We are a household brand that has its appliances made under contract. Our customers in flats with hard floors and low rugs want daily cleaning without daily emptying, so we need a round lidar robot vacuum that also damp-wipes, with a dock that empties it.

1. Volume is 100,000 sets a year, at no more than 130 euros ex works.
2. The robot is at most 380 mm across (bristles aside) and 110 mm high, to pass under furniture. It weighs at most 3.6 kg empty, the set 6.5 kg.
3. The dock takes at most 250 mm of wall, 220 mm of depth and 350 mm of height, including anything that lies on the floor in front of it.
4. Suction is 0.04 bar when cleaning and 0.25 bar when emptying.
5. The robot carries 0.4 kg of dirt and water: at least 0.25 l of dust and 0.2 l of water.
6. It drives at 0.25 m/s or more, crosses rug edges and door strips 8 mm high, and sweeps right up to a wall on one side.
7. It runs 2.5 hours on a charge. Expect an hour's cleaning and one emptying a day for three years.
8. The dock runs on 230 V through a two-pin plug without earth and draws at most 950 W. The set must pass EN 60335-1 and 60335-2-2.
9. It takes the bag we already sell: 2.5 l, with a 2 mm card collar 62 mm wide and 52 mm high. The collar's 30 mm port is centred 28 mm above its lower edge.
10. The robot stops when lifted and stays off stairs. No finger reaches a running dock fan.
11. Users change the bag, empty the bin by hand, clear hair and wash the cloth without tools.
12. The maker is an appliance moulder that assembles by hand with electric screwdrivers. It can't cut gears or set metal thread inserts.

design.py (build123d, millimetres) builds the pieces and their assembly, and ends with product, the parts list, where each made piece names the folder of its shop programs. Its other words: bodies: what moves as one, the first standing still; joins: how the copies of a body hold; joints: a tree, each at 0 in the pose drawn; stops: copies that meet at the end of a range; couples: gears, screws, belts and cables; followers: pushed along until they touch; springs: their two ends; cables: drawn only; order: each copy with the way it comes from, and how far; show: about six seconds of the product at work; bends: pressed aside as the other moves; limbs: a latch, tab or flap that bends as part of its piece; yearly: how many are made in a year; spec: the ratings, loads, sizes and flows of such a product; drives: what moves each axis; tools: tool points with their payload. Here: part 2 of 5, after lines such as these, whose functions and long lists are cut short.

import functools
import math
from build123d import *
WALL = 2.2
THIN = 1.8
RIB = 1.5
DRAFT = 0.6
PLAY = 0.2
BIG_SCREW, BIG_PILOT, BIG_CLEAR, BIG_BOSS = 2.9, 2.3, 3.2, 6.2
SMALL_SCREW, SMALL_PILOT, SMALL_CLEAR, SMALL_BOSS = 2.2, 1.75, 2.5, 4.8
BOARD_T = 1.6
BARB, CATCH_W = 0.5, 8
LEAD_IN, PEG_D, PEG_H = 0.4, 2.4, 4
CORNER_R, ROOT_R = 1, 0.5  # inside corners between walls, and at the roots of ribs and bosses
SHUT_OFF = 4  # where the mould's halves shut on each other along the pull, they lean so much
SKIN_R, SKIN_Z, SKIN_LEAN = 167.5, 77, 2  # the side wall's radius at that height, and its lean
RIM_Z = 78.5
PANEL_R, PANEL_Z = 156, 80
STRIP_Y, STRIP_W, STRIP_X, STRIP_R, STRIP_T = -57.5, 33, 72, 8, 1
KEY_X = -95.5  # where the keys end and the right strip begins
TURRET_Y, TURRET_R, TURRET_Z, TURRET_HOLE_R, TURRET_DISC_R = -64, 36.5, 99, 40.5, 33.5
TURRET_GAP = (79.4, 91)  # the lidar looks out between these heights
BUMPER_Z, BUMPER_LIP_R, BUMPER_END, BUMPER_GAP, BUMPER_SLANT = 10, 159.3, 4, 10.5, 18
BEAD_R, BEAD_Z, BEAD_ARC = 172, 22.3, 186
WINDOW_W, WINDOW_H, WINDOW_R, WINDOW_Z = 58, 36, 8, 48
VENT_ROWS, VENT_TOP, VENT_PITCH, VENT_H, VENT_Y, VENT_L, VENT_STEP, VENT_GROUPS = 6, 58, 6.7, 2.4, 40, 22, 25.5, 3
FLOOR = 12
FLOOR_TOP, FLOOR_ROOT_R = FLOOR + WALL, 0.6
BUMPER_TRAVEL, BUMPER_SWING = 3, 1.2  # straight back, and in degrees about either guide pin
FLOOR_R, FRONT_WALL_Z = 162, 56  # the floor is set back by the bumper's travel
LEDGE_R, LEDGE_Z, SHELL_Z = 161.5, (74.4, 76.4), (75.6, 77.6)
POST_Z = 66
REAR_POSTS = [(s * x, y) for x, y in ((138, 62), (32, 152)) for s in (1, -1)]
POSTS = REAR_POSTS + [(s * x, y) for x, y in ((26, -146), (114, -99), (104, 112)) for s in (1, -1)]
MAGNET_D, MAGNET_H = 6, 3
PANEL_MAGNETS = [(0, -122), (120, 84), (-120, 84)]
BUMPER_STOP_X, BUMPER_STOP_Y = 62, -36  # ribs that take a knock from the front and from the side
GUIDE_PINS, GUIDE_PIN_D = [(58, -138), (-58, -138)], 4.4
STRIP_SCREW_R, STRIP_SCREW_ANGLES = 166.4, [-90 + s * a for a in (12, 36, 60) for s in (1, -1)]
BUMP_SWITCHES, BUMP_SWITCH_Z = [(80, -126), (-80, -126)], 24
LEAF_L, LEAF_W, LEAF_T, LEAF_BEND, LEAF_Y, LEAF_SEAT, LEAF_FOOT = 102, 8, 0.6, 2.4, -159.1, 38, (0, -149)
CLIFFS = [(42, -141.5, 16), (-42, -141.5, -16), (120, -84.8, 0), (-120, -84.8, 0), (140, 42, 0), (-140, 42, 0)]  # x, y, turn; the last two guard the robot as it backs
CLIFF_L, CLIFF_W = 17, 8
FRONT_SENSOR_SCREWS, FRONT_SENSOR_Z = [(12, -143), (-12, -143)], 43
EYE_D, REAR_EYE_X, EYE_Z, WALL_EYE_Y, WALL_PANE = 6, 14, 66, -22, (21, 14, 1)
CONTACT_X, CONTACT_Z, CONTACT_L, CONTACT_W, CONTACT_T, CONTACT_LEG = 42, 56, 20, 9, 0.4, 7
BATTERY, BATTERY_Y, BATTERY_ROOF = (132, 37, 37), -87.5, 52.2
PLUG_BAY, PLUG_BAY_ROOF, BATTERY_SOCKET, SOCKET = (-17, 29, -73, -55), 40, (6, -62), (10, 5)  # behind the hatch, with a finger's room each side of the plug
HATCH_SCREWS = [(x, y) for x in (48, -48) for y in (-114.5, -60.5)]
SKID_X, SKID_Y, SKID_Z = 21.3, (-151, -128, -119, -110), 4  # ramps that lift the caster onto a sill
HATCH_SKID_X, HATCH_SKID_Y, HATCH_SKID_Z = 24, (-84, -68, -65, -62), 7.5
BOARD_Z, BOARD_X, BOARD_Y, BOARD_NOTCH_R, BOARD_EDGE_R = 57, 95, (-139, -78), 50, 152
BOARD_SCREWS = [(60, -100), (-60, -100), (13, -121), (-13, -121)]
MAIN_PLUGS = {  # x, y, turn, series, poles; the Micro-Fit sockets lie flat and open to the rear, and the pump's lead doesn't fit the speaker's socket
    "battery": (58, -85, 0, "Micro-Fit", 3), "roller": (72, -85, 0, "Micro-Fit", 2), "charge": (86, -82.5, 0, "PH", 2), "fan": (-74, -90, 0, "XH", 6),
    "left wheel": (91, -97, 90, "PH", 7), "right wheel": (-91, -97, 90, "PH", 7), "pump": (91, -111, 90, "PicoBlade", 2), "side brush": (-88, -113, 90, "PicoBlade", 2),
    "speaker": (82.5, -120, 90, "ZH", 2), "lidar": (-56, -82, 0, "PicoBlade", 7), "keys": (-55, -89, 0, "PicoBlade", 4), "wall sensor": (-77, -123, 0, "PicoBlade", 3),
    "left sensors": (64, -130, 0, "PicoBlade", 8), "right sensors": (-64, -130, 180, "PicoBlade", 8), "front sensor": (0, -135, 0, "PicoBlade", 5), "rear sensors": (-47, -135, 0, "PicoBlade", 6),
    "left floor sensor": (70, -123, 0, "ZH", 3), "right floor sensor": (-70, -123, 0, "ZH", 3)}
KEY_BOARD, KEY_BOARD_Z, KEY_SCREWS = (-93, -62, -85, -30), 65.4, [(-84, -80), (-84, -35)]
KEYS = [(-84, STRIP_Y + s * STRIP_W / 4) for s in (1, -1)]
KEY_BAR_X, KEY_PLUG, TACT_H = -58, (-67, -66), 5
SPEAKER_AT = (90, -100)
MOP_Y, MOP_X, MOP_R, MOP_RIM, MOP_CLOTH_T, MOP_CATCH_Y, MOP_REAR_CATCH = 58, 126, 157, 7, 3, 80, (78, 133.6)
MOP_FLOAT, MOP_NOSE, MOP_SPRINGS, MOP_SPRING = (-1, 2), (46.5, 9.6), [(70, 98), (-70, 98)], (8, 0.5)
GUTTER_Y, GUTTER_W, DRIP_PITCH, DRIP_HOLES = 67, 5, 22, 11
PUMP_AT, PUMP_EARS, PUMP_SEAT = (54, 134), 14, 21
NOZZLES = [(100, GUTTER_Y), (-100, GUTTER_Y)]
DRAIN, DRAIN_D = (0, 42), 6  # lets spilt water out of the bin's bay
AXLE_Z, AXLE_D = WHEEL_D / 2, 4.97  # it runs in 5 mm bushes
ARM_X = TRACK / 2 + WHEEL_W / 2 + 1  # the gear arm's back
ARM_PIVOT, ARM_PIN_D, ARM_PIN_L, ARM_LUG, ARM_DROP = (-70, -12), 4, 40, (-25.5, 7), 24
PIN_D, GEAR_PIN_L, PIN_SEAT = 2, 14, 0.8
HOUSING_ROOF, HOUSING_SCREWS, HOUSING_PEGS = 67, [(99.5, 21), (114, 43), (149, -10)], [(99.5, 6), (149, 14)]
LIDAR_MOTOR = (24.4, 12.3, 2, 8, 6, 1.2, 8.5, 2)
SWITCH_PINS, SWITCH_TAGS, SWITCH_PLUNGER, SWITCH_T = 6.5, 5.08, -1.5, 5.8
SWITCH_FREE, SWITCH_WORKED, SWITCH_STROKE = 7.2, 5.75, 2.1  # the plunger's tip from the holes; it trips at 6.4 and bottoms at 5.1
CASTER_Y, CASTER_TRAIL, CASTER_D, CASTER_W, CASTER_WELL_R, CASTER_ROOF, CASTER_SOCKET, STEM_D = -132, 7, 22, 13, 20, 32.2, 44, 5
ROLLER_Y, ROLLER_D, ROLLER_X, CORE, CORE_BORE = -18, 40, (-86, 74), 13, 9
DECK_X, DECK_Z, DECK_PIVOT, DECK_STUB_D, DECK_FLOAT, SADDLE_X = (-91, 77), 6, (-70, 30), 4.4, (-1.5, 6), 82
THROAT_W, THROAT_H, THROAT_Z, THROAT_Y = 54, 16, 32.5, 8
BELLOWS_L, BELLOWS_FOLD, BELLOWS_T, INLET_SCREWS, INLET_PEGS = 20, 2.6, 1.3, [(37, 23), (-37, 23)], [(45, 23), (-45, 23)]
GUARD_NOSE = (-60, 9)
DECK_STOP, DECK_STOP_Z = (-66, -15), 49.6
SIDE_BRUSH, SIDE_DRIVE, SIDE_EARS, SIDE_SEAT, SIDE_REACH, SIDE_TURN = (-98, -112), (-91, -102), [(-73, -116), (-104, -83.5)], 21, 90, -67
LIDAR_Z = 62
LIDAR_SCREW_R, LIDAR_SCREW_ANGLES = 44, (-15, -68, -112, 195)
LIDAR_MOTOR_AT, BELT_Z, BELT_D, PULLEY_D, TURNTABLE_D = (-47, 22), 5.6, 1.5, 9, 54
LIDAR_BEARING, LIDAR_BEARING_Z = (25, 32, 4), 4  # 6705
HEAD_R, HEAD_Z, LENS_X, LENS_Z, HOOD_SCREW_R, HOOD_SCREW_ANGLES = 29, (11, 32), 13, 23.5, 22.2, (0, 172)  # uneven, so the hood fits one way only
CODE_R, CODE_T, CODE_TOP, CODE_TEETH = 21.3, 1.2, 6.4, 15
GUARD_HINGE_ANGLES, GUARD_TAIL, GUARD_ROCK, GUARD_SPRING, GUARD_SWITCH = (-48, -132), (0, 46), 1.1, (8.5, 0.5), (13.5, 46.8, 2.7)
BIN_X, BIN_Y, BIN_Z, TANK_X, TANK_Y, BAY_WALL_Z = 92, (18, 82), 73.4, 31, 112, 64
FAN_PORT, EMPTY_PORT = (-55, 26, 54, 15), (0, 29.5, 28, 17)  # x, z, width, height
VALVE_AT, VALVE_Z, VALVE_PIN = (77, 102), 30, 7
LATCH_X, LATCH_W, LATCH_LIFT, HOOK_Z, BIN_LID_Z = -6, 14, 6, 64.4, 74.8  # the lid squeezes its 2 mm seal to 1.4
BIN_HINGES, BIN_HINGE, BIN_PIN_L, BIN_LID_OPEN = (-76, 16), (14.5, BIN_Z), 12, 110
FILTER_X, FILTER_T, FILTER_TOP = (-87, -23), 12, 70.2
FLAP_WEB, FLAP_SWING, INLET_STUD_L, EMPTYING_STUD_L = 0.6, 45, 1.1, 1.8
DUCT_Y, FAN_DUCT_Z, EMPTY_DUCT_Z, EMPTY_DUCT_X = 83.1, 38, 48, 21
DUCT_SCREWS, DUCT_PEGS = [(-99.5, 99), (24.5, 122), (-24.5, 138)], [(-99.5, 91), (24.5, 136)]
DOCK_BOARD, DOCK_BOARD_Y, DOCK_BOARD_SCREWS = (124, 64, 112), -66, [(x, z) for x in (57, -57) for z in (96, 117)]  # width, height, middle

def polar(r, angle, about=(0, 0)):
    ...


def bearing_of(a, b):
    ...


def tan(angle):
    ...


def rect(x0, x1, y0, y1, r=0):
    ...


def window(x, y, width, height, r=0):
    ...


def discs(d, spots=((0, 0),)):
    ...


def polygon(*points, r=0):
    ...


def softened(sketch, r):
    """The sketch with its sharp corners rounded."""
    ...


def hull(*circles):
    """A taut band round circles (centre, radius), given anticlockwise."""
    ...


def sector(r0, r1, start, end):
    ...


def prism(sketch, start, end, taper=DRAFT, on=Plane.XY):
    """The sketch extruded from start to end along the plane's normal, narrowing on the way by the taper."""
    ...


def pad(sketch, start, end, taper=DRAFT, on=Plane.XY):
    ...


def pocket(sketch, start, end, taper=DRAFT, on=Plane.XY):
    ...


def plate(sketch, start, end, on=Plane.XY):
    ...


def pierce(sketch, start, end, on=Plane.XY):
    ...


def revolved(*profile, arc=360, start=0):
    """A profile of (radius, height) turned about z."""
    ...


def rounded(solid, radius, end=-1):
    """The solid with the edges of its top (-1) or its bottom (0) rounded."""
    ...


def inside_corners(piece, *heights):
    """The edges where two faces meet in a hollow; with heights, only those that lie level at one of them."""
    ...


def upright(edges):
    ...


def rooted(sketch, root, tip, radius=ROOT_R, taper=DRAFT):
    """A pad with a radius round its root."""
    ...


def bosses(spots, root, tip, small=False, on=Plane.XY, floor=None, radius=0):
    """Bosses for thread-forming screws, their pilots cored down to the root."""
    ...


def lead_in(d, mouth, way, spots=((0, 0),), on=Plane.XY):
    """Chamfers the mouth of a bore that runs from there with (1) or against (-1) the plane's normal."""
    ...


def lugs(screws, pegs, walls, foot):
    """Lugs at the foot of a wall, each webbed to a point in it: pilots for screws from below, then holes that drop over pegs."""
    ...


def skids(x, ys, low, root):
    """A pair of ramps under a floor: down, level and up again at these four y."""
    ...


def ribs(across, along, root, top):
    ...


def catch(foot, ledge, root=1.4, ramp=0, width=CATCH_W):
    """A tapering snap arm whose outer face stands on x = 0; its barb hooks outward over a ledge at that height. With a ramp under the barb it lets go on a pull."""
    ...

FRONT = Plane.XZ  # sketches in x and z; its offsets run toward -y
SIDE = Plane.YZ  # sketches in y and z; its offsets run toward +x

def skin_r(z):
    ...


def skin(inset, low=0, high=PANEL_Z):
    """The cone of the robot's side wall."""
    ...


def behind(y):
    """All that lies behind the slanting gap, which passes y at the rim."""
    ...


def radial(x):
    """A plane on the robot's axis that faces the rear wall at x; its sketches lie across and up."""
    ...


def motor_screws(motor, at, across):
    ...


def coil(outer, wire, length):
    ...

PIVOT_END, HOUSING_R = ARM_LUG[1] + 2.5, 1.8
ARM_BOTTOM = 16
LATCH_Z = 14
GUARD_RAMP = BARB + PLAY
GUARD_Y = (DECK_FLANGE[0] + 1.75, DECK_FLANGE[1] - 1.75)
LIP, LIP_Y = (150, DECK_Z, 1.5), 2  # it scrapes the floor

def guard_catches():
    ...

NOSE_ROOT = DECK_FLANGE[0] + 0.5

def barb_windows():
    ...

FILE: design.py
def make_roller_guard():
    (tip, top), sole = GUARD_NOSE, DECK_Z - 2
    nose = polygon((NOSE_ROOT, sole), (NOSE_ROOT, DECK_Z), (NOSE_ROOT - 0.8, DECK_Z), (tip, top), (tip, top - 0.9))
    with BuildPart() as guard:
        plate(rect(*DECK_X, NOSE_ROOT, GUARD_Y[1]), sole, DECK_Z)
        fillet(guard.edges().filter_by(Axis.Z).group_by(Axis.Y)[-1], 3)
        plate(nose, *DECK_X, SIDE)  # a sill lifts the deck by this ramp
        pierce(rect(ROLLER_X[0] + 2, ROLLER_X[1] - 1, ROLLER_Y - 16, ROLLER_Y + 16, 3) + window(sum(ROLLER_X) / 2, LIP_Y, LIP[0], LIP[2]), sole, DECK_Z)
        add(barb_windows(), mode=Mode.SUBTRACT)
        add([place * catch(DECK_Z, LATCH_Z, 1.1, GUARD_RAMP) for place in guard_catches()])
    return guard.part


def make_guard_lip():
    with BuildPart() as lip:
        plate(window(0, 0, LIP[0], LIP[1], 0.5), 0, LIP[2])
    return lip.part


def sleeve(width, height, steps):
    """A solid along y through rounded windows; each step is a y, and how far its window is grown."""
    with BuildPart() as solid:
        loft([FRONT.offset(-y) * window(0, 0, width + 2 * out, height + 2 * out, 4 + out) for y, out in steps], ruled=True)
    return solid.part


FOLDS = [(BELLOWS_L * k / 8, 0.4 + BELLOWS_FOLD * (k % 4 == 2)) for k in (1, 2, 4, 6, 7)]


def bellows_bore():
    return sleeve(THROAT_W, THROAT_H, [(y, out - BELLOWS_T) for y, out in [(-WALL, 0), (0, 0), *FOLDS, (BELLOWS_L, 0), (BELLOWS_L + 2, 0)]])


def make_deck_bellows():  # one spigot is bonded in the deck and one in the inlet frame; the two folds take up the deck's float
    with BuildPart() as duct:
        plate(window(0, 0, THROAT_W - 0.06, THROAT_H - 0.06, 3.97), WALL, -BELLOWS_L - 2, FRONT)
        add(sleeve(THROAT_W, THROAT_H, [(0, 1.5), (1.2, 1.5), *FOLDS, (BELLOWS_L - 1.2, 1.5), (BELLOWS_L, 1.5)]))
        add(bellows_bore(), mode=Mode.SUBTRACT)
    return duct.part


FRAME_Y = (THROAT_Y + BELLOWS_L - 0.3, THROAT_Y + BELLOWS_L + 2.3)
FRAME_X, FRAME_TOP = THROAT_W / 2 + 6, THROAT_Z + THROAT_H / 2 + 5.5


def frame_window():
    return prism(window(0, THROAT_Z, THROAT_W, THROAT_H, 4), 1 - FRAME_Y[0], -60, 0, FRONT)


def make_inlet_frame():  # stands on the chassis, so that the bin's seal stays put while the deck floats
    front, back = FRAME_Y
    with BuildPart() as frame:
        pad(rect(-FRAME_X, FRAME_X, front, back), FLOOR_TOP, FRAME_TOP)
        for s in (1, -1):
            pad(rect(s * (FRAME_X - 1.8), s * FRAME_X, front - 7, back), FLOOR_TOP, FRAME_TOP - 6)
        lugs(INLET_SCREWS, INLET_PEGS, [(math.copysign(FRAME_X - 0.8, x), y) for x, y in INLET_SCREWS] + [(math.copysign(abs(x) + 2.4, x), y) for x, y in INLET_SCREWS], FLOOR_TOP)
        add(frame_window(), mode=Mode.SUBTRACT)
    return frame.part


def make_inlet_gasket():  # as seen from the front
    with BuildPart() as gasket:
        plate(window(0, THROAT_Z, THROAT_W + 8, THROAT_H + 7, 6) - window(0, THROAT_Z, THROAT_W - 2, THROAT_H - 2, 3), 0, 3)
    return gasket.part


# ======== Side brush, about its shaft

SIDE_SHAFT, SIDE_HUB_Z, SIDE_HUB_R, TUFT_Z, TUFT_D = 4.5, (4.2, 11.4), 10, 7.4, 2.2
HUB_LEDGE_Z, SIDE_SHAFT_Z = 6.4, 7.8  # the shaft's barbs hook under that ledge


def make_side_brush_hub():  # domed, with its clip sunk, to ride over a sill
    (low, high), rim = SIDE_HUB_Z, BUMPER_Z - 0.5
    with BuildPart() as hub:
        add(revolved((0, low), (4.2, low), (SIDE_HUB_R, TUFT_Z - 0.6), (SIDE_HUB_R, rim), (SIDE_HUB_R - 1.6, rim), (SIDE_HUB_R - 1.7, TUFT_Z + 0.4), (4.4, low + 2), (4.2, high), (0, high)))
        for s in (1, -1):
            plate(discs(4, [(0, TUFT_Z)]), s * (SIDE_HUB_R - 1.2), s * 17, SIDE)
            pierce(discs(TUFT_D, [(0, TUFT_Z)]), s * 10, s * 17, SIDE)
        pocket(window(0, 0, SIDE_SHAFT + 0.2, SIDE_SHAFT + 0.2), high, SIDE_SHAFT_Z)
        pocket(discs(5.6), low, HUB_LEDGE_Z)
        pierce(discs(2.8), low, high)
    return hub.part


def make_side_tuft():
    oval = lambda x, z, wide, high: SIDE.offset(x) * window(0, z, wide, high, high * 0.45)
    with BuildPart() as tuft:
        plate(discs(TUFT_D - 0.05, [(0, TUFT_Z)]), 10, 18, SIDE)
        loft([oval(17.2, TUFT_Z, 3.6, 3), oval(42, 4.2, 4, 2.6), oval(SIDE_REACH - 14, 1.9, 6.5, 1.6)], ruled=True)
        for k in range(-2, 3):  # the bristles spread at the tip
            add(Solid.make_cylinder(0.55, 16, Plane((SIDE_REACH - 16, 1.25 * k, 2.05), z_dir=(1, 0.05 * k, -0.09))))
    return tuft.part


# ======== Chassis

LIDAR_SCREWS = [polar(LIDAR_SCREW_R, angle) for angle in LIDAR_SCREW_ANGLES]
LIDAR_POSTS = [(x, TURRET_Y + y) for x, y in LIDAR_SCREWS]
WHEEL_SCREWS = [(s * x, y) for s in (1, -1) for x, y in HOUSING_SCREWS]
FLOOR_PEGS = [(s * x, y) for s in (1, -1) for x, y in HOUSING_PEGS] + DUCT_PEGS + INLET_PEGS
SADDLE_SCREWS = [(s * SADDLE_X, DECK_PIVOT[0] + y) for s in (1, -1) for y in (6, -6)]
SADDLE_TOP = DECK_PIVOT[1] + DECK_STUB_D / 2 + 0.1
PUMP_SCREWS = [(PUMP_AT[0] + s * PUMP_EARS, PUMP_AT[1]) for s in (1, -1)]
STRIP_SCREWS = [polar(STRIP_SCREW_R, angle) for angle in STRIP_SCREW_ANGLES]


def battery_well(out):
    return window(0, BATTERY_Y, BATTERY[0] + 4 + 2 * out, BATTERY[1] + 1 + 2 * out, 2 + out)


def plug_bay(out):
    x0, x1, y0, y1 = PLUG_BAY
    return rect(x0 - out, x1 + out, y0, y1 + out)


def caster_well(out):
    rear = BATTERY_Y - BATTERY[1] / 2 - 0.5 - WALL + 0.7 * out
    return discs(2 * (CASTER_WELL_R + out), [(0, CASTER_Y)]) + rect(-CASTER_WELL_R - out, CASTER_WELL_R + out, CASTER_Y, rear)


def cliff_spots(out=0):
    return Sketch() + [Pos(x, y) * Rot(0, 0, turn) * window(0, 0, CLIFF_L + 2 * out, CLIFF_W + 2 * out, 1) for x, y, turn in CLIFFS]


def make_chassis():
    middle = [(0, BUMPER_TRAVEL)]
    seat = skin_r(FLOOR_TOP) - WALL - PLAY
    with BuildPart() as chassis:
        plate(discs(2 * FLOOR_R, middle) + (discs(2 * skin_r(FLOOR_TOP) - 1.6) & rect(-200, 200, 36, 200)), FLOOR, FLOOR_TOP)
        ring = discs(2 * FLOOR_R, middle) - discs(2 * FLOOR_R - 4.8, middle)
        for part, top in ((rect(-200, 200, -200, 44), 21), (rect(-200, 200, -52, 44), FRONT_WALL_Z), (rect(20, 74, -200, -82) + rect(-74, -20, -200, -82), FRONT_WALL_Z),
                          (rect(88, 200, -200, -82) + rect(-200, -88, -200, -82), FRONT_WALL_Z)):
            pad((ring & part) - rect(-200, 200, -82, -52), FLOOR_TOP, top)  # open for sensor, switches and wheel housings
        eye_slot = hull(((WALL_EYE_Y, WINDOW_Z), EYE_D / 2 + 0.05), ((WALL_EYE_Y, FRONT_WALL_Z + 5), EYE_D / 2 + 0.2))
        pierce(eye_slot, -150, -170, SIDE)  # the wall sensor drops in here

        pad(battery_well(WALL), FLOOR_TOP, BATTERY_ROOF)
        pad(plug_bay(WALL), FLOOR_TOP, PLUG_BAY_ROOF)
        pad(caster_well(WALL), FLOOR_TOP, CASTER_ROOF)
        pad(discs(9.4, [(0, CASTER_Y)]), CASTER_ROOF, CASTER_SOCKET)
        pad(discs(10.8, POSTS), FLOOR_TOP, POST_Z)
        pad(discs(BIG_BOSS, HATCH_SCREWS), FLOOR_TOP, FLOOR + 9)
        for s in (1, -1):
            ribs([(-126, s * 21, s * 66.5)], [(s * 28, -143, -108), (s * 66, -143.5, -106)], FLOOR_TOP, 38)
            ribs([(y, s * (BIN_X + 2), s * x) for y, x in ((50, 154), (62, 134), (72, 144))], [], FLOOR_TOP, 23)
            pad(rect(s * (BIN_X + 0.6), s * (BIN_X + 0.6 + WALL), BIN_Y[0], TANK_Y if s > 0 else BIN_Y[1] - 1), FLOOR_TOP, BAY_WALL_Z)  # the bin's bay
        pad(rect(TANK_X, VALVE_AT[0] - 9, TANK_Y + 0.6, TANK_Y + 0.6 + WALL), FLOOR_TOP, 44)
        for s in (1, -1):
            for rib, gap in ((window(s * BUMPER_STOP_X, -152.6, 2.4, 14.8), 0), (window(s * 162.8, BUMPER_STOP_Y, 14.4, 2.4), BUMPER_TRAVEL + PLAY)):
                add(prism(rib, FLOOR, FRONT_WALL_Z) & Pos(middle[0]) * skin(WALL + gap))
        fillet(upright(inside_corners(chassis)), CORNER_R)
        off_rim = lambda edge: all(math.dist((end.X, end.Y), middle[0]) < FLOOR_R - 1 for end in edge.vertices())
        fillet(inside_corners(chassis, FLOOR_TOP).filter_by(off_rim), FLOOR_ROOT_R)

        plate((discs(2 * seat) - discs(2 * seat - 3.2)) & (rect(-200, -26, 48, 200) + rect(26, 200, 48, 200)), FLOOR_TOP, FLOOR_TOP + 3)  # locates the rear wall
        bosses(LIDAR_POSTS, BATTERY_ROOF, LIDAR_Z, radius=ROOT_R)
        bosses(BOARD_SCREWS[:2], BATTERY_ROOF, BOARD_Z, small=True, floor=BATTERY_ROOF - 1, radius=ROOT_R)
        bosses(BOARD_SCREWS[2:], CASTER_ROOF, BOARD_Z, small=True, floor=BOARD_Z - 10, radius=ROOT_R)
        bosses(FRONT_SENSOR_SCREWS, CASTER_ROOF, FRONT_SENSOR_Z, small=True, radius=ROOT_R)
        bosses([LEAF_FOOT], CASTER_ROOF, LEAF_SEAT, small=True, floor=CASTER_ROOF - 1, radius=ROOT_R)
        bosses(SIDE_EARS, FLOOR_TOP, SIDE_SEAT, floor=FLOOR_TOP - 0.9, radius=ROOT_R)
        bosses(PUMP_SCREWS, FLOOR_TOP, PUMP_SEAT, small=True, radius=ROOT_R)
        bosses(SADDLE_SCREWS, FLOOR_TOP, SADDLE_TOP, small=True, radius=ROOT_R)
        for s in (1, -1):
            for x, y1 in ((ARM_X + PIVOT_END - ARM_PIN_L - 1.2, 3), (ARM_X + PIVOT_END + 1.2, 0.4)):  # keep the pivot pin in
                ribs([], [(s * x, ARM_PIVOT[0] - 4, ARM_PIVOT[0] + y1)], FLOOR_TOP, AXLE_Z + ARM_PIVOT[1] + 3)
            for y0, y1, top in ((-4, 4, DECK_PIVOT[1] - DECK_STUB_D / 2), (-4.6, -2.25, SADDLE_TOP), (2.25, 4.6, SADDLE_TOP)):  # the deck's saddles
                pad(rect(s * SADDLE_X - 0.9, s * SADDLE_X + 0.9, DECK_PIVOT[0] + y0 - 0.05, DECK_PIVOT[0] + y1 + 0.05), FLOOR_TOP, top)
            ribs([], [(s * (SADDLE_X + 3 + PLAY + RIB / 2), DECK_PIVOT[0] - 2.2, DECK_PIVOT[0] + 2.2)], FLOOR_TOP, SADDLE_TOP - PLAY)  # the ends of its stubs run on these
            plate(rect(s * 73, s * 79, -55, -53.4), FLOOR_TOP, ARM_BOTTOM + (-53.4 - DECK_PIVOT[0]) * tan(DECK_FLOAT[0]))  # the deck's lower stop
            plate(rect(s * 56, s * 86, BIN_Y[0] - 0.9, BIN_Y[0] + 0.85), FLOOR_TOP, FLOOR_TOP + 3)  # holds the bin against its gasket
        switch_pins = [(x + s * SWITCH_PINS / 2, y) for x, y in BUMP_SWITCHES for s in (1, -1)]
        pad(discs(3.6, switch_pins), FLOOR_TOP, BUMP_SWITCH_Z)
        pad(discs(1.95, switch_pins), BUMP_SWITCH_Z, BUMP_SWITCH_Z + SWITCH_T)
        plate(discs(31.4, [SPEAKER_AT]) - discs(28.2, [SPEAKER_AT]), FLOOR_TOP, FLOOR_TOP + 2.5)
        plate(discs(11, [VALVE_AT]) - discs(8.06, [VALVE_AT]), FLOOR_TOP, FLOOR_TOP + 3)
        pad(discs(3.2, NOZZLES), FLOOR_TOP, FLOOR_TOP + 6)
        plate(discs(3.2, NOZZLES), FLOOR, FLOOR - 1.5)  # they drip into the mop's gutter
        plate(discs(PEG_D, FLOOR_PEGS), FLOOR_TOP, FLOOR_TOP + PEG_H - 1)
        pad(discs(PEG_D, FLOOR_PEGS), FLOOR_TOP + PEG_H - 1, FLOOR_TOP + PEG_H, 25)
        skids(SKID_X, SKID_Y, SKID_Z, FLOOR)

        for well, roof in ((battery_well(0), BATTERY_ROOF), (softened(caster_well(0), 2), CASTER_ROOF), (softened(plug_bay(0), 2), PLUG_BAY_ROOF)):
            add(rounded(prism(well, FLOOR, roof - WALL), CORNER_R), mode=Mode.SUBTRACT)
        pocket(discs(2.8, BOARD_SCREWS[2:]), CASTER_ROOF - WALL, BOARD_Z - 12)  # cores the tall bosses from below
        pocket(discs(STEM_D + 0.1, [(0, CASTER_Y)]), CASTER_SOCKET, CASTER_ROOF - WALL, -DRAFT)
        pocket(discs(7.4, POSTS), FLOOR, POST_Z - 2)
        pierce(discs(BIG_CLEAR, POSTS), POST_Z - 2, POST_Z)
        pocket(discs(BIG_PILOT, HATCH_SCREWS), FLOOR, FLOOR + 9)
        pocket(discs(1.4, NOZZLES), FLOOR - 1.5, FLOOR_TOP + 6)
        pierce(discs(MOP_SPRING[0] + 1, MOP_SPRINGS), FLOOR, MOP_SPRING_Z[1])
        pierce(window(*BATTERY_SOCKET, SOCKET[0] + PLAY, SOCKET[1] + PLAY), PLUG_BAY_ROOF - WALL, PLUG_BAY_ROOF)
        with BuildSketch() as openings:
            add(rect(-93.3, 95, -50.5, BIN_Y[0] - 1.2, 2))  # brush deck
            for s in (1, -1):
                add(rect(s * 105, s * 142.6, -35.5, 28) + rect(s * 105, s * 125.8, 27, 36.6) + rect(s * 122.5, s * 140.5, -65, -35))  # wheel and arm
            add([place * rect(-2.4, 0.25, -CATCH_W / 2 - 0.3, CATCH_W / 2 + 0.3) for place in mop_catches()])
            add(cliff_spots() + discs(DRAIN_D, [DRAIN]))
            add(discs(13, [SIDE_BRUSH]) + discs(BIG_CLEAR, WHEEL_SCREWS + DUCT_SCREWS + INLET_SCREWS))
            add(discs(3, [SPEAKER_AT] + [polar(r, 360 * k / n, SPEAKER_AT) for r, n in ((5, 6), (10, 12)) for k in range(n)]))
            for x, y in GUIDE_PINS:
                with Locations((x, y + BUMPER_TRAVEL / 2 + PLAY)):
                    Rectangle(GUIDE_PIN_D + 2 * PLAY, GUIDE_PIN_D + BUMPER_TRAVEL + 2 * PLAY)
        pierce(openings.sketch, FLOOR, FLOOR_TOP)
    return chassis.part


def countersinks(d, spots, face):
    """Seats from below for countersunk screws of that size."""
    pocket(discs(2 * d + 0.1, spots), face, face + d / 2, 45)


def make_battery_hatch():
    with BuildPart() as hatch:
        plate(battery_well(3) + plug_bay(3) + [hull(((x, y), 4.5), ((x, BATTERY_Y), 9)) for x, y in HATCH_SCREWS], FLOOR - THIN, FLOOR)
        plate(battery_well(-PLAY) - battery_well(-1.4), FLOOR, FLOOR + 2.5)
        skids(HATCH_SKID_X, HATCH_SKID_Y, HATCH_SKID_Z, FLOOR - THIN)  # lead a sill onto the roller guard's ramp
        pierce(discs(BIG_CLEAR, HATCH_SCREWS), FLOOR - THIN, FLOOR)
        countersinks(BIG_SCREW, HATCH_SCREWS, FLOOR - THIN)
    return hatch.part


def make_battery_pad():
    with BuildPart() as foam:
        plate(window(0, 0, 100, 30, 3), 0, 2)
    return foam.part


def mop_outline():
    return discs(2 * MOP_R) & rect(-MOP_X, MOP_X, MOP_Y, 200)


def mop_catches():
    x, y = MOP_REAR_CATCH
    return [Location((s * MOP_X, MOP_CATCH_Y, 0), (0, 0, 90 - 90 * s)) for s in (1, -1)] + [Location((s * x, y, 0), (0, 0, 90)) for s in (1, -1)]


MOP_TOP, MOP_RAMP, MOP_CATCH_W = MOP_CLOTH_T + THIN, BARB + PLAY, 8.7  # the catches taper to their slots' width and less
MOP_LEDGE = FLOOR_TOP - MOP_FLOAT[0] - 0.15
MOP_SPRING_Z = (MOP_TOP, FLOOR + 0.8)


def mop_catch():
    return catch(MOP_TOP, MOP_LEDGE, ramp=MOP_RAMP, width=MOP_CATCH_W)


def make_mop_plate():  # it floats on two springs, and hangs on its catches when the robot is lifted
    stop, (tip, high), (outer, wire) = FLOOR - MOP_FLOAT[1], MOP_NOSE, MOP_SPRING
    half = MOP_X - MOP_RIM - RIB
    inside = lambda out, front: discs(2 * (MOP_R - MOP_RIM - RIB + out)) & rect(-half - out, half + out, front, 200)
    with BuildPart() as mop:
        plate(mop_outline(), MOP_CLOTH_T, MOP_TOP)
        plate(polygon((MOP_Y, MOP_CLOTH_T), (MOP_Y, MOP_TOP), (tip, high), (tip, high - 1)), -MOP_X, MOP_X, SIDE)  # rides up a sill
        pad(softened(inside(RIB, GUTTER_Y - GUTTER_W / 2 - RIB), 2 + RIB), MOP_TOP, stop)
        fields = inside(0, GUTTER_Y + GUTTER_W / 2 + RIB) - rect(-RIB / 2, RIB / 2, 0, 200)
        pocket(softened(fields, 2) + window(0, GUTTER_Y, 2 * half, GUTTER_W, 2), stop, MOP_TOP)  # leaves the gutter and the ribs
        fillet(inside_corners(mop, MOP_TOP), ROOT_R)
        for k in range(DRIP_HOLES):  # the holes grow toward the middle, away from the nozzles
            step = k - (DRIP_HOLES - 1) / 2
            pierce(discs(2 - 0.2 * abs(step), [(DRIP_PITCH * step, GUTTER_Y)]), MOP_CLOTH_T, MOP_TOP)
        plate(discs(outer - 2 * wire + 0.06, MOP_SPRINGS) - discs(outer - 3.6, MOP_SPRINGS), MOP_TOP, MOP_TOP + 1.2)  # grips the spring's end coil
        x, y = MOP_REAR_CATCH
        pierce(Sketch() + [rect(s * (x - MOP_CATCH_W / 2), s * MOP_X, y, MOP_R) for s in (1, -1)], MOP_CLOTH_T, MOP_TOP)
        add([place * mop_catch() for place in mop_catches()])
        fillet([edge for edge in inside_corners(mop, MOP_TOP).filter_by(GeomType.LINE) if edge.length > CATCH_W and edge.length < 2 * CATCH_W], ROOT_R)
    return mop.part


def make_mop_spring():
    return coil(*MOP_SPRING, MOP_SPRING_Z[1] - MOP_SPRING_Z[0])


def make_mop_cloth():
    with BuildPart() as cloth:
        with BuildSketch():
            add(mop_outline())
            fillet(vertices(), 5)
        extrude(amount=MOP_CLOTH_T)
    return cloth.part


# ======== Bumper

def window_outline(inset=0):
    return window(0, WINDOW_Z, WINDOW_W - 2 * inset, WINDOW_H - 2 * inset, WINDOW_R - inset)


def window_seat():
    """The window's recess in the bumper and the opening behind it."""
    return (prism(window_outline(-0.3), 150, 200, 0, FRONT) - skin(1.2)) + prism(window_outline(3), 160, 200, 0, FRONT)


WALL_PANE_SEAT = Plane((-math.sqrt((skin_r(WINDOW_Z) - WALL_PANE[2] - 0.2) ** 2 - WALL_EYE_Y**2), WALL_EYE_Y, WINDOW_Z),
                       x_dir=(WALL_EYE_Y, SKIN_R, 0), z_dir=(-SKIN_R, WALL_EYE_Y, SKIN_R * tan(SKIN_LEAN)))


def wall_eye_hole():
    """The wall sensor's window, wide enough for the bumper's travel, and a flat seat for its pane."""
    width, height, _ = WALL_PANE
    hole = lambda out: prism(window(WALL_EYE_Y, WINDOW_Z, width + 2 * out, height + 2 * out, 4 + out), -162.5, -200, 0, SIDE)
    return hole(-2) + (hole(0.3) & prism(window(0, 0, 60, 60), 0, 50, 0, WALL_PANE_SEAT))


def make_wall_pane():
    with BuildPart() as pane:
        plate(window(0, 0, *WALL_PANE[:2], 4), 0, WALL_PANE[2])
    return pane.part


def bead(*profile, less=0):
    return revolved(*profile, arc=BEAD_ARC - less, start=-90 - (BEAD_ARC - less) / 2)


STRIP_TOP, BOSS_TOP = FLOOR - PLAY, 21.5
SWITCH_RIB_Y = BUMP_SWITCHES[0][1] - SWITCH_WORKED - BUMPER_TRAVEL


def make_bumper():
    under = LEDGE_Z[1]
    with BuildPart() as bumper:
        add(revolved((skin_r(BUMPER_Z), BUMPER_Z), (SKIN_R, SKIN_Z), (SKIN_R - 1.3, RIM_Z), (BUMPER_LIP_R, RIM_Z), (BUMPER_LIP_R, under + 0.3), (skin_r(under) - WALL, under),
                     (skin_r(BUMPER_Z) - WALL, BUMPER_Z), arc=220, start=160))
        fillet(inside_corners(bumper, under), 0.8)
        add(behind(BUMPER_END), mode=Mode.SUBTRACT)
        add(bead((BEAD_R - 3, BUMPER_Z), (BEAD_R, BUMPER_Z), (BEAD_R - 0.2, BEAD_Z - 2.4), (BEAD_R - 3, BEAD_Z)))
        add(bead((BEAD_R - 6, BUMPER_Z), (BEAD_R - WALL, BUMPER_Z), (BEAD_R - WALL - 0.2, BEAD_Z - 3.6), (BEAD_R - 6, BEAD_Z - 0.5), less=2), mode=Mode.SUBTRACT)
        for angle, spot in zip(STRIP_SCREW_ANGLES, STRIP_SCREWS):
            pad(hull((spot, SMALL_BOSS / 2), (polar(BEAD_R - 2.2, angle), 0.9)), BOSS_TOP, STRIP_TOP)
        pocket(discs(SMALL_PILOT, STRIP_SCREWS), STRIP_TOP, BOSS_TOP - 1.2)
        for x, _ in BUMP_SWITCHES:  # ribs that trip the switches
            add(prism(window(x - SWITCH_PLUNGER, BUMP_SWITCH_Z + SWITCH_T / 2, 2, 7), 152, -SWITCH_RIB_Y, on=FRONT) & skin(1))
        add(window_seat(), mode=Mode.SUBTRACT)
        add(wall_eye_hole(), mode=Mode.SUBTRACT)
    return bumper.part


def make_bumper_window():
    with BuildPart() as pane:
        add(prism(window_outline(), 150, 200, 0, FRONT) & skin(0))
        add(skin(1.2), mode=Mode.SUBTRACT)
    return pane.part


def make_bumper_strip():
    with BuildPart() as strip:
        tongues = [hull((pin, 6.5), (polar(159, bearing_of((0, 0), pin)), 10)) for pin in GUIDE_PINS]
        plate(sector(155.6, BEAD_R - WALL - 0.3, -155, -25) + tongues, BUMPER_Z, STRIP_TOP)
        plate(discs(GUIDE_PIN_D, GUIDE_PINS), STRIP_TOP, FLOOR_TOP + 0.5)
        pierce(discs(SMALL_CLEAR, STRIP_SCREWS), BUMPER_Z, STRIP_TOP)
        countersinks(SMALL_SCREW, STRIP_SCREWS, BUMPER_Z)
        pierce(discs(18, [SIDE_BRUSH]), BUMPER_Z, STRIP_TOP)
    return strip.part


def bent_strip(width, thickness, radius, *corners):
    """A strip in the side view through corners (y, z) of its middle line, with round bends; its width lies along x."""
    with BuildSketch() as side:
        with BuildLine():
            FilletPolyline(*corners, radius=radius + thickness / 2)
        trace(line_width=thickness)
    return prism(side.sketch, -width / 2, width / 2, 0, SIDE)


LEAF_FOOT_W, LEAF_FOOT_END = 8, LEAF_FOOT[1] + 3.5
LEAF_Z = (LEAF_SEAT - LEAF_BEND - 1.5 - LEAF_W, LEAF_SEAT - LEAF_BEND - 1.5)


def make_bumper_spring():  # a straight leaf whose tips are bent back by the bumper
    with BuildPart() as leaf:
        plate(rect(-LEAF_L / 2, LEAF_L / 2, *LEAF_Z, 1), -LEAF_Y, -LEAF_Y + LEAF_T, FRONT)
        y, z = LEAF_Y - LEAF_T / 2, LEAF_SEAT + LEAF_T / 2
        add(bent_strip(LEAF_FOOT_W, LEAF_T, LEAF_BEND, (y, LEAF_Z[1]), (y, z), (LEAF_FOOT_END, z)))
        pierce(discs(SMALL_CLEAR, [LEAF_FOOT]), LEAF_SEAT, LEAF_SEAT + LEAF_T)
    return leaf.part


# ======== Rear wall, upper shell and top

def vent_slots():
    rows = [VENT_TOP - VENT_PITCH * k for k in range(VENT_ROWS)]
    with BuildSketch() as slots:
        with Locations(*[(VENT_Y + VENT_L / 2 + VENT_STEP * g + (VENT_TOP - z) * tan(BUMPER_SLANT), z) for z in rows for g in range(VENT_GROUPS)]):
            SlotOverall(VENT_L, VENT_H)
    return slots.sketch


def rear_openings():  # for the emptying duct and the docking receivers
    return rect(-EMPTY_DUCT_X - PLAY, EMPTY_DUCT_X + PLAY, FLOOR_TOP, EMPTY_DUCT_Z + PLAY) + discs(EYE_D, [(s * REAR_EYE_X, EYE_Z) for s in (1, -1)])


CONTACT_R = skin_r(CONTACT_Z) - 0.45  # the flat that a contact lies on


def contact_seat(x):
    slots = Sketch() + [window(x + s * (CONTACT_L / 2 - 0.7), CONTACT_Z, 2.4, CONTACT_W + 0.2) for s in (1, -1)]
    recess = prism(window(x, CONTACT_Z, CONTACT_L + 1, CONTACT_W + 0.2), -150, -220, 0, FRONT) & prism(window(0, CONTACT_Z, 100, 20), CONTACT_R, 240, 0, radial(x))
    return recess + prism(slots, -150, -220, 0, FRONT)

def make_rear_wall():
    top = LEDGE_Z[0]
    with BuildPart() as wall:
        add(revolved((skin_r(FLOOR_TOP), FLOOR_TOP), (skin_r(top), top), (skin_r(top) - WALL, top), (skin_r(FLOOR_TOP) - WALL, FLOOR_TOP), arc=180))
        add(behind(BUMPER_END + BUMPER_GAP), mode=Mode.INTERSECT)
        for post in REAR_POSTS:  # ears round the upper shell's bosses
            plate((hull((post, 6), (polar(168, bearing_of((0, 0), post)), 8)) & discs(2 * SKIN_R - 2)) - discs(BIG_BOSS + 0.6, [post]), top - 2, top)
        for s in (1, -1):
            pierce(vent_slots(), s * 100, s * 180, SIDE)
            add(contact_seat(s * CONTACT_X), mode=Mode.SUBTRACT)
        pierce(rear_openings(), -162, -180, FRONT)
    return wall.part


def make_rear_contact():  # a staple, in the side view
    with BuildPart() as contact:
        half, face = CONTACT_L / 2 - CONTACT_T / 2, CONTACT_T / 2
        add(bent_strip(CONTACT_W, CONTACT_T, 2 * CONTACT_T, (-half, face - CONTACT_LEG), (-half, face), (half, face), (half, face - CONTACT_LEG)))
    return contact.part


def key_outline(out=0):
    return rect(KEY_X - out, -STRIP_X + out, STRIP_Y - STRIP_W / 2 - out, STRIP_Y + STRIP_W / 2 + out, (0.4 + out, STRIP_R + out))


def bin_outline(out=0):
    return polygon((-BIN_X - out, BIN_Y[0] - out), (BIN_X + out, BIN_Y[0] - out), (BIN_X + out, TANK_Y + out), (TANK_X - out, TANK_Y + out), (TANK_X - out, BIN_Y[1] + out), (-BIN_X - out, BIN_Y[1] + out), r=5)


MAGNET_Z = PANEL_Z - WALL - MAGNET_H  # where the panel's magnets end


def make_upper_shell():
    (low, ledge), (under, top) = LEDGE_Z, SHELL_Z
    with BuildPart() as shell:
        add(revolved((0, under), (PANEL_R - 3.2, under), (PANEL_R - 2, low), (LEDGE_R, low), (LEDGE_R, ledge), (PANEL_R - 0.2, ledge), (PANEL_R - 0.3, top), (0, top)))
        rim = revolved((PANEL_R + 0.5, low), (skin_r(low), low), (SKIN_R, SKIN_Z), (SKIN_R - 1.3, RIM_Z), (PANEL_R + 0.6, RIM_Z), arc=180)
        add(rim & prism(rect(-200, 200, BUMPER_END + BUMPER_GAP + 0.7, 200), low, RIM_Z, 0))
        pierce(sector(PANEL_R + 2.6, SKIN_R - 2.1, 7, 173), low, ledge)
        bosses(POSTS, under + 0.2, POST_Z)
        bosses(KEY_SCREWS, under, KEY_BOARD_Z + BOARD_T, small=True)
        add(rooted(discs(6.4, [DECK_STOP]), under, DECK_STOP_Z, CORNER_R))  # the brush deck's upper stop
        pocket(discs(3.4, [DECK_STOP]), top, DECK_STOP_Z + 1.6)
        pad(discs(13, PANEL_MAGNETS), under, MAGNET_Z - 1.8)
        plate(discs(9.6, PANEL_MAGNETS), MAGNET_Z - 1.8, MAGNET_Z - MAGNET_H - 1.7)
        pierce(discs(9.2, PANEL_MAGNETS), top, MAGNET_Z - PLAY)
        pierce(discs(MAGNET_D + 0.06, PANEL_MAGNETS), MAGNET_Z - PLAY, MAGNET_Z - PLAY - MAGNET_H)
        hinges = [(x, BIN_HINGE[0], BIN_PIN_L + 1, 10) for x in BIN_HINGES]
        bin_way = lambda out: bin_outline(out) + [window(x, y, width + 2 * out, depth + 2 * out) for x, y, width, depth in hinges + [(LATCH_X, BIN_Y[1], LATCH_W + 5.4, 16)]]
        add(rooted(bin_way(2.1), under, 69))  # guides the bin
        pocket(bin_way(0.4), top, 69)
        service = hull(((0, 0), 30), (LIDAR_MOTOR_AT, 6.2)) + guard_tail(1) + [hull((spot, 6), (polar(34, bearing_of((0, 0), spot)), 8)) for spot in GUARD_HINGES]
        pierce(Pos(0, TURRET_Y) * (service + discs(2 * TURRET_HOLE_R - 1)) + key_outline(0.3), under, top)  # guard and belt come out through this
        pierce(sector(PANEL_R - 2.4, PANEL_R + 0.3, 1.6, 5.2) + sector(PANEL_R - 2.4, PANEL_R + 0.3, 174.8, 178.4), ledge, top)  # a fingernail lifts the panel here
    return shell.part


def strip_outline(side, out=0):
    inner = STRIP_X if side > 0 else -KEY_X + 0.5
    band = rect(side * (inner - out), side * 200, STRIP_Y - STRIP_W / 2 - out, STRIP_Y + STRIP_W / 2 + out, (STRIP_R + out if side > 0 else 0.5, 0.5))
    return band & discs(2 * (PANEL_R - 0.4 + 10 * out))


def make_top_panel():
    under = PANEL_Z - WALL
    with BuildPart() as panel:
        with BuildSketch(Plane.XY.offset(under)):
            Circle(PANEL_R)
        extrude(amount=WALL)
        chamfer(panel.edges().group_by(Axis.Z)[-1], 0.4)
        plate(discs(8.8, PANEL_MAGNETS) - discs(MAGNET_D + 0.06, PANEL_MAGNETS), under, MAGNET_Z)
        pierce(strip_outline(1, 0.15) + strip_outline(-1, 0.15), PANEL_Z - STRIP_T, PANEL_Z)
        pierce(discs(2 * TURRET_HOLE_R, [(0, TURRET_Y)]) + key_outline(0.4), under, PANEL_Z)
    return panel.part


def top_strip(side):
    with BuildPart() as strip:
        plate(strip_outline(side), 0, STRIP_T)
    return strip.part


def make_left_strip():
    return top_strip(1)


def make_right_strip():
    return top_strip(-1)


KEY_FOOT = KEY_BOARD_Z + BOARD_T + TACT_H + 0.2
KEY_ARM = (KEY_FOOT + 0.6, KEY_FOOT + 1.6)


def make_keypad():
    low, high = KEY_ARM
    with BuildPart() as pad_:
        for _, y in KEYS:
            half = window(-84, y + math.copysign(5.2, y - STRIP_Y), 40, STRIP_W / 2 + 10)
            pad(key_outline() & half, low, PANEL_Z)
            pocket(key_outline(-0.3) & half & window(-84.5, y - math.copysign(0.4, y - STRIP_Y), 18, STRIP_W / 2 - 4.2, 4), low, PANEL_Z - 1.8)
            plate(rect(-STRIP_X - 1.5, KEY_BAR_X, STRIP_Y + math.copysign(2.5, y - STRIP_Y), STRIP_Y + math.copysign(7, y - STRIP_Y)), low, high)  # the key's spring
        pad(discs(3, KEYS), PANEL_Z - 1.8, KEY_FOOT)
        fillet(inside_corners(pad_, PANEL_Z - 1.8), CORNER_R)
        (x, front), (_, rear) = KEY_SCREWS
        plate(rect(KEY_BAR_X, KEY_BAR_X + 4, front - 2, rear + 2) + rect(x, KEY_BAR_X + 1, front - 2, front + 2) + rect(x, KEY_BAR_X + 1, rear - 2, rear + 2), low, SHELL_Z[0])  # frame
        for end in (SHELL_Z[0], KEY_BOARD_Z + BOARD_T):
            pad(discs(8.4, KEY_SCREWS), low, end)
        pocket(discs(SMALL_BOSS + 0.4, KEY_SCREWS), SHELL_Z[0], KEY_BOARD_Z + BOARD_T)
    return pad_.part


# ======== Boards

def main_board_outline():
    with BuildSketch() as outline:
        add(rect(-BOARD_X, BOARD_X, *BOARD_Y) & discs(2 * BOARD_EDGE_R))
        add(discs(2 * BOARD_NOTCH_R, [(0, TURRET_Y)]), mode=Mode.SUBTRACT)  # round the lidar
        add(discs(SMALL_CLEAR, BOARD_SCREWS), mode=Mode.SUBTRACT)
    return outline.sketch


def key_board_outline():
    return rect(*KEY_BOARD) - discs(SMALL_CLEAR, KEY_SCREWS)


def dock_board_outline():  # seen from the back
    return window(0, 0, *DOCK_BOARD[:2]) - discs(BIG_CLEAR, [(x, z - DOCK_BOARD[2]) for x, z in DOCK_BOARD_SCREWS])


def bare_board(outline):
    with BuildPart() as board:
        plate(outline, 0, BOARD_T)
    return board.part


def make_main_board():
    pegs = [(x, y + 2.16) for x, y, _, series, _ in MAIN_PLUGS.values() if series == "Micro-Fit"]
    return bare_board(main_board_outline() - discs(3, pegs))


def make_key_board():
    return bare_board(key_board_outline())


def make_dock_board():
    return bare_board(dock_board_outline())


# ======== Lidar and its guard, about the turret's axis

GUARD_Z = (8, TURRET_Z - LIDAR_Z)
LIDAR_MOTOR_TURN = bearing_of((0, 0), LIDAR_MOTOR_AT) + 90
TABLE_Z = LIDAR_BEARING_Z + LIDAR_BEARING[2] + 1
MODULE_SCREWS = [(10, 17), (-10, 17)]
HOOD_SCREWS = [polar(HOOD_SCREW_R, angle) for angle in HOOD_SCREW_ANGLES]
GUARD_HINGES = [polar(LIDAR_SCREW_R, angle) for angle in GUARD_HINGE_ANGLES]
TAIL_Z, SPIGOT_D = GUARD_Z[0] + 2, 5.8  # the underside of the guard's tail; the spigots that its three screws seat on
TAIL_STOP_Z = round(TAIL_Z - (GUARD_TAIL[1] + 3.4 - GUARD_HINGES[0][1]) * tan(GUARD_ROCK), 2)
GUARD_PLUNGER = (GUARD_SWITCH[0] + SWITCH_PLUNGER, GUARD_SWITCH[1] - SWITCH_T / 2)
INTERRUPTER = (2.6, 5.5)


def guard_tail(out=0):
    x, y = GUARD_PLUNGER
    return hull((GUARD_TAIL, 5.5 + out), ((-3, 34), 4 + out), ((x, 33), 4 + out), ((x, y), 3.5 + out))


def make_lidar_base():
    outer, (x, y, z) = LIDAR_BEARING[1], GUARD_SWITCH
    cup = lambda out: window(x, y - SWITCH_T / 2, 12.9 + 2 * out, SWITCH_T + 0.1 + 2 * out)
    with BuildPart() as base:
        ears = [hull((spot, 4.6), (polar(20, bearing_of((0, 0), spot)), 9)) for spot in LIDAR_SCREWS + GUARD_HINGES]
        plate(hull(((0, 0), 28), (LIDAR_MOTOR_AT, 13)) + ears + hull((GUARD_TAIL, 5.5), ((0, 0), 24), ((x + 5, y - 2), 5)), 0, 2)
        add(rooted(discs(8, GUARD_HINGES), 2, GUARD_Z[0] - 0.1))
        pad(discs(SPIGOT_D, GUARD_HINGES), GUARD_Z[0] - 0.1, GUARD_Z[0] + 2.1)
        pad(discs(6.9, [GUARD_TAIL]), 2, TAIL_STOP_Z)  # guides the spring and stops the guard
        pad(discs(SPIGOT_D, [GUARD_TAIL]), TAIL_STOP_Z, TAIL_Z + 2)
        pocket(discs(BIG_PILOT, GUARD_HINGES), GUARD_Z[0] + 2.1, 0)
        pocket(discs(BIG_PILOT, [GUARD_TAIL]), TAIL_Z + 2, 0)
        pad(cup(1.4), 2, 4, 2)
        pocket(cup(0.05), 4, z - 1.5, 1)
        pierce(window(x, y - SWITCH_T / 2, 11.4, 2.4), 0, 2)
        for k in range(CODE_TEETH):  # the code ring; its one narrow tooth marks the zero
            start, width = 360 * k / CODE_TEETH, 180 / CODE_TEETH / (1 if k else 2)
            pad(sector(CODE_R - CODE_T / 2, CODE_R + CODE_T / 2, start, start + width), 2, CODE_TOP)
        add(rooted(discs(outer + 4), 2, LIDAR_BEARING_Z + 3, CORNER_R))
        add(rounded(prism(discs(outer - 1.6), LIDAR_BEARING_Z, 2, 20), CORNER_R, 0), mode=Mode.SUBTRACT)
        pierce(discs(outer + 0.1), LIDAR_BEARING_Z, LIDAR_BEARING_Z + 3)
        lead_in(outer + 0.1, LIDAR_BEARING_Z + 3, -1)
        pierce(discs(BIG_CLEAR, LIDAR_SCREWS), 0, 2)
        pierce(discs(5) + discs(LIDAR_MOTOR[4] + 0.1, [LIDAR_MOTOR_AT]) + discs(2.3, motor_screws(LIDAR_MOTOR, LIDAR_MOTOR_AT, LIDAR_MOTOR_TURN)), 0, 2)
    return base.part


def belt_groove(d):
    r = d / 2 - BELT_D / 2
    return revolved((r, BELT_Z - 0.45), (r + 1.6, BELT_Z - 1.35), (r + 1.6, BELT_Z + 1.35), (r, BELT_Z + 0.45))


def make_turntable():
    bore, _, width = LIDAR_BEARING
    rim = TURNTABLE_D / 2
    with BuildPart() as table:
        pad(discs(2 * HEAD_R + 0.2), TABLE_Z, HEAD_Z[0], 2)
        pad(discs(2 * HEAD_R - 3.8) - discs(2 * HEAD_R - 6.8), HEAD_Z[0], HEAD_Z[0] + 2.5, 4)  # centres the hood
        add(revolved((rim - 2.3, TABLE_Z), (rim - 2.2, BELT_Z - 2.3), (rim + 0.8, BELT_Z - 2.3), (rim + 0.8, TABLE_Z)))
        add(belt_groove(TURNTABLE_D), mode=Mode.SUBTRACT)
        pad(discs(bore + 3.4), TABLE_Z, TABLE_Z - 1, 35)
        plate(discs(bore - 0.1), TABLE_Z - 1, TABLE_Z - width)
        pocket(discs(bore - 3.6), TABLE_Z - width, TABLE_Z)
        bosses(MODULE_SCREWS, HEAD_Z[0], HEAD_Z[0] + 5.5, small=True, floor=HEAD_Z[0] - 1)
        fillet(inside_corners(table, TABLE_Z, HEAD_Z[0], BELT_Z - 0.45, BELT_Z + 0.45), ROOT_R)
        pierce(discs(5) + discs(SMALL_CLEAR, HOOD_SCREWS) + window(0, CODE_R, INTERRUPTER[0] + 0.1, INTERRUPTER[1] + 0.1), TABLE_Z, HEAD_Z[0])
    return table.part


def lens_holes():
    return prism(discs(9.5, [(s * LENS_X, LENS_Z) for s in (1, -1)]), 17, 60, 0, FRONT)


def make_lidar_hood():
    with BuildPart() as hood:
        pad(discs(2 * HEAD_R), *HEAD_Z)
        pocket(discs(2 * HEAD_R - 3.5), HEAD_Z[0], HEAD_Z[1] - 1.6)
        lead_in(2 * HEAD_R - 3.5, HEAD_Z[0], 1)
        bosses(HOOD_SCREWS, HEAD_Z[1] - 1.6, HEAD_Z[0], small=True, floor=HEAD_Z[0] + 7)
        fillet(inside_corners(hood, HEAD_Z[1] - 1.6), 0.8)
        pocket(discs(2.8, HOOD_SCREWS), HEAD_Z[1], HEAD_Z[0] + 8.5)
        add(lens_holes(), mode=Mode.SUBTRACT)
    return hood.part


def make_lidar_pulley():
    with BuildPart() as pulley:
        plate(discs(PULLEY_D + 1.6), BELT_Z - 2.3, BELT_Z + 2.3)
        add(belt_groove(PULLEY_D), mode=Mode.SUBTRACT)
        plate(discs(5), BELT_Z + 2.3, LIDAR_MOTOR[3] + 1.2)  # stops it on the end of the shaft
        pierce(discs(LIDAR_MOTOR[2] - 0.04), 0, LIDAR_MOTOR[3])
        lead_in(LIDAR_MOTOR[2] - 0.04, BELT_Z - 2.3, 1)
    return pulley.part


def guard_cone(inset, low, high):
    r = lambda z: TURRET_R - inset + (GUARD_Z[1] - z) * tan(1)
    return revolved((0, low), (r(low), low), (r(high), high), (0, high))


def guard_bore():
    """The room inside the sill, the window and the cap's skin; it leans by 3 degrees along the posts, where the mould's halves shut."""
    (foot, top), (sill, lintel) = GUARD_Z, (z - LIDAR_Z for z in TURRET_GAP)
    rim = TURRET_R + (top - lintel) * tan(1)
    wide = rim + (lintel - sill) * tan(3)
    return revolved((0, foot), (wide + (sill - foot) * tan(DRAFT), foot), (wide, sill), (rim, lintel), (TURRET_R, top), (0, top))


def make_turret_guard():  # a knock rocks it back about its two ears, and its tail trips a switch
    (foot, top), (sill, lintel) = GUARD_Z, (z - LIDAR_Z for z in TURRET_GAP)
    with BuildPart() as guard:
        add(guard_cone(0, lintel, top))
        chamfer(guard.edges().group_by(Axis.Z)[-1], 0.8)
        add(rounded(guard_cone(2, lintel, top - 3), CORNER_R), mode=Mode.SUBTRACT)
        pierce(discs(2 * TURRET_DISC_R + 0.4), top - 1, top)
        pad(discs(2 * TURRET_HOLE_R - 2.2), foot, sill)
        plate(Sketch() + [hull((spot, 5), (polar(34, bearing_of((0, 0), spot)), 7)) for spot in GUARD_HINGES], foot, foot + 2)
        plate(guard_tail(), TAIL_Z, TAIL_Z + 2)
        add(guard_bore() & guard_cone(-2, foot, sill), mode=Mode.SUBTRACT)
        posts = Sketch() + [Rot(0, 0, angle) * rect(TURRET_R - 1.8, TURRET_R + 1.6, -1.8, 1.8) for angle in (-90, 30, 150)]
        add(prism(posts, lintel + 0.4, sill - 2.5) & guard_bore())
        add(prism(posts, sill - 2.5, lintel + 0.4) - guard_bore())
        pierce(discs(SPIGOT_D + 0.3, GUARD_HINGES) + discs(SPIGOT_D + 0.5, [GUARD_TAIL]), foot, TAIL_Z + 2)
    return guard.part


def make_guard_spring():
    return coil(*GUARD_SPRING, TAIL_Z - 2)


def make_turret_disc():
    with BuildPart() as disc:
        plate(discs(2 * TURRET_DISC_R), 0, 1)
    return disc.part


# ======== Bin with water tank, duct and seals

BIN_WALL, BIN_LEAN = 2, 1
BIN_SET = BIN_Z * tan(BIN_LEAN)  # how far the walls, run on to the floor, stand in
FLAP_SEAT = Plane((0, BIN_Y[1] - BIN_SET - 1.5, 0), x_dir=(-1, 0, 0), z_dir=(0, 1, -tan(BIN_LEAN)))
INLET_Y, INLET_ROOF = FRAME_Y[1] + 2.1, FRAME_TOP + 3  # the bin's front steps back round the inlet frame, and squeezes its 3 mm gasket to 2
INLET_SEAT = Plane((0, INLET_Y + BIN_WALL + FLOOR_TOP * tan(BIN_LEAN), 0), x_dir=(-1, 0, 0), z_dir=(0, 1, tan(BIN_LEAN)))
INLET = (0, THROAT_Z, THROAT_W - 3, THROAT_H - 2)


def dust_room(out=0):
    return rect(-BIN_X + BIN_WALL - out, TANK_X - 0.2 + out, BIN_Y[0] + BIN_WALL - out, BIN_Y[1] - BIN_WALL + out, 3.2 + out)


def tank_room(out=0):
    return rect(TANK_X + BIN_WALL - out, BIN_X - BIN_WALL + out, BIN_Y[0] + BIN_WALL - out, TANK_Y - BIN_WALL + out, 3.2 + out)


def flap_studs(port):
    x, z, width, height = port
    rise = 7 if port == INLET else 4.5  # clear of the bellows' lip
    return [(x + s * (width / 2 - 4), z + height / 2 + rise) for s in (1, -1)]


def bin_front_ports():
    """The inlet, and holes that sink the heads of its flap's studs."""
    studs = flap_studs(INLET)
    sunk = INLET_SEAT.origin.Y - studs[0][1] * tan(BIN_LEAN) - INLET_STUD_L
    return prism(window(*INLET, 3) + discs(2.5, studs), -INLET_Y - 4, 50, 0, FRONT) + prism(discs(4, studs), -sunk, 50, 0, FRONT)


def bin_rear_ports():
    """Both ports, and a recess that keeps the emptying flap flush."""
    _, z, width, height = EMPTY_PORT
    ports = prism(window(*FAN_PORT, 3) + window(*EMPTY_PORT, 3) + discs(2.5, flap_studs(EMPTY_PORT)), 5.5 - BIN_Y[1], -180, 0, FRONT)
    return ports + prism(rect(-width / 2 - 2.3, width / 2 + 2.3, z - height / 2 - 2.3, z + height / 2 + 7.1, 1.8), 0, 90, 0, FLAP_SEAT)


def valve_step(out):
    step = prism(rect(VALVE_AT[0] - 9 - out, BIN_X + 9, VALVE_AT[1] - 9 - out, TANK_Y + 9, 3 + out), FLOOR_TOP, VALVE_Z - BIN_WALL + out, SHUT_OFF)
    return rounded(step, CORNER_R + out)


def inlet_step(out):
    """The room that the bin leaves for the inlet frame, and lower and wider for the frame's lugs."""
    frame = prism(rect(-FRAME_X - 2 - out, FRAME_X + 2 + out, 0, INLET_Y + out, 2 + out), FLOOR_TOP, INLET_ROOF + out, BIN_LEAN)
    x, y = INLET_PEGS[0]
    feet = prism(rect(-x - 5 - out, x + 5 + out, 0, y + 5 + out, 2 + out), FLOOR_TOP, FLOOR_TOP + 12 + out, BIN_LEAN)
    return rounded(frame, CORNER_R + out) + rounded(feet, CORNER_R + out)


KNUCKLE_W, KNUCKLE_R, BIN_PIN_SEAT = 5.6, 2.6, PIN_D - 0.03
KNUCKLE_TAIL = polar(4.2, -BIN_LID_OPEN - 50.7, BIN_HINGE)  # meets the bin's wall when the lid is open


def bin_pin_bores(d):
    return [prism(discs(d, [BIN_HINGE]), x - s * BIN_PIN_L / 2, s * 120, 0, SIDE) for x, s in zip(BIN_HINGES, (-1, 1))]


def make_bin():
    floor = FLOOR_TOP + BIN_WALL
    with BuildPart() as bin_:
        pad(bin_outline(), BIN_Z, FLOOR_TOP, BIN_LEAN)
        chamfer(bin_.edges().group_by(Axis.Z)[0], 0.8)  # leads in past the seals
        pad(window(LATCH_X, BIN_Y[1], LATCH_W + 2, 1.7), BIN_Z, HOOK_Z)  # the latch's ledge
        y, z = BIN_HINGE
        lug = discs(2 * KNUCKLE_R, [BIN_HINGE]) + polygon((y - 1, z - 2.2), (BIN_Y[0] + 1, z - 6), (BIN_Y[0] + 1, z), (y, z))
        for x in BIN_HINGES:
            for s in (1, -1):
                plate(lug, x + s * (KNUCKLE_W / 2 + PLAY), x + s * BIN_PIN_L / 2, SIDE)
        add([valve_step(0), inlet_step(0), *bin_pin_bores(BIN_PIN_SEAT)], mode=Mode.SUBTRACT)
        for room in (dust_room(), tank_room()):
            add(prism(room, BIN_Z, floor, BIN_LEAN) - valve_step(BIN_WALL) - inlet_step(BIN_WALL), mode=Mode.SUBTRACT)
        fillet(inside_corners(bin_).filter_by_position(Axis.Z, floor - 0.1, HOOK_Z - 1), CORNER_R)
        rail = BIN_Y[1] - BIN_WALL - FILTER_T - 1.2  # the filter slides down behind these
        pad(rect(FILTER_X[1] + 0.2, FILTER_X[1] + 2.2, rail - 2, BIN_Y[1] - 1.5) + rect(FILTER_X[1] - 3, FILTER_X[1] + 1, rail - 2, rail), floor, 44)
        pad(rect(-BIN_X + 1.5, FILTER_X[0] + 3, rail - 2, rail) + rect(-BIN_X + 1.5, FILTER_X[0] - 0.2, rail + 5, rail + 7), floor, 44)
        pad(rect(-18.5, 18.5, FLAP_SEAT.origin.Y - 1.5, BIN_Y[1] - 1.5), floor, 47.5, BIN_LEAN)
        fillet(inside_corners(bin_).filter_by_position(Axis.Y, rail - 3, BIN_Y[1] - 1), ROOT_R)
        add(bin_front_ports(), mode=Mode.SUBTRACT)
        add(bin_rear_ports(), mode=Mode.SUBTRACT)
        pierce(discs(7, [VALVE_AT]), VALVE_Z - BIN_WALL, VALVE_Z)
    return bin_.part


PICKUP_Z = (FLOOR_TOP + BIN_WALL + 1, VALVE_Z + VALVE_PIN + 2)  # its mouth and its roof


def pickup_plan(inset):
    x, y = VALVE_AT
    return rect(x - 18 + inset, x + 6.5 - inset, y - 6 + inset, y + 6 - inset, 2.5 - inset)


def pickup_room():
    return rounded(prism(pickup_plan(1.2), *PICKUP_Z), 0.6)
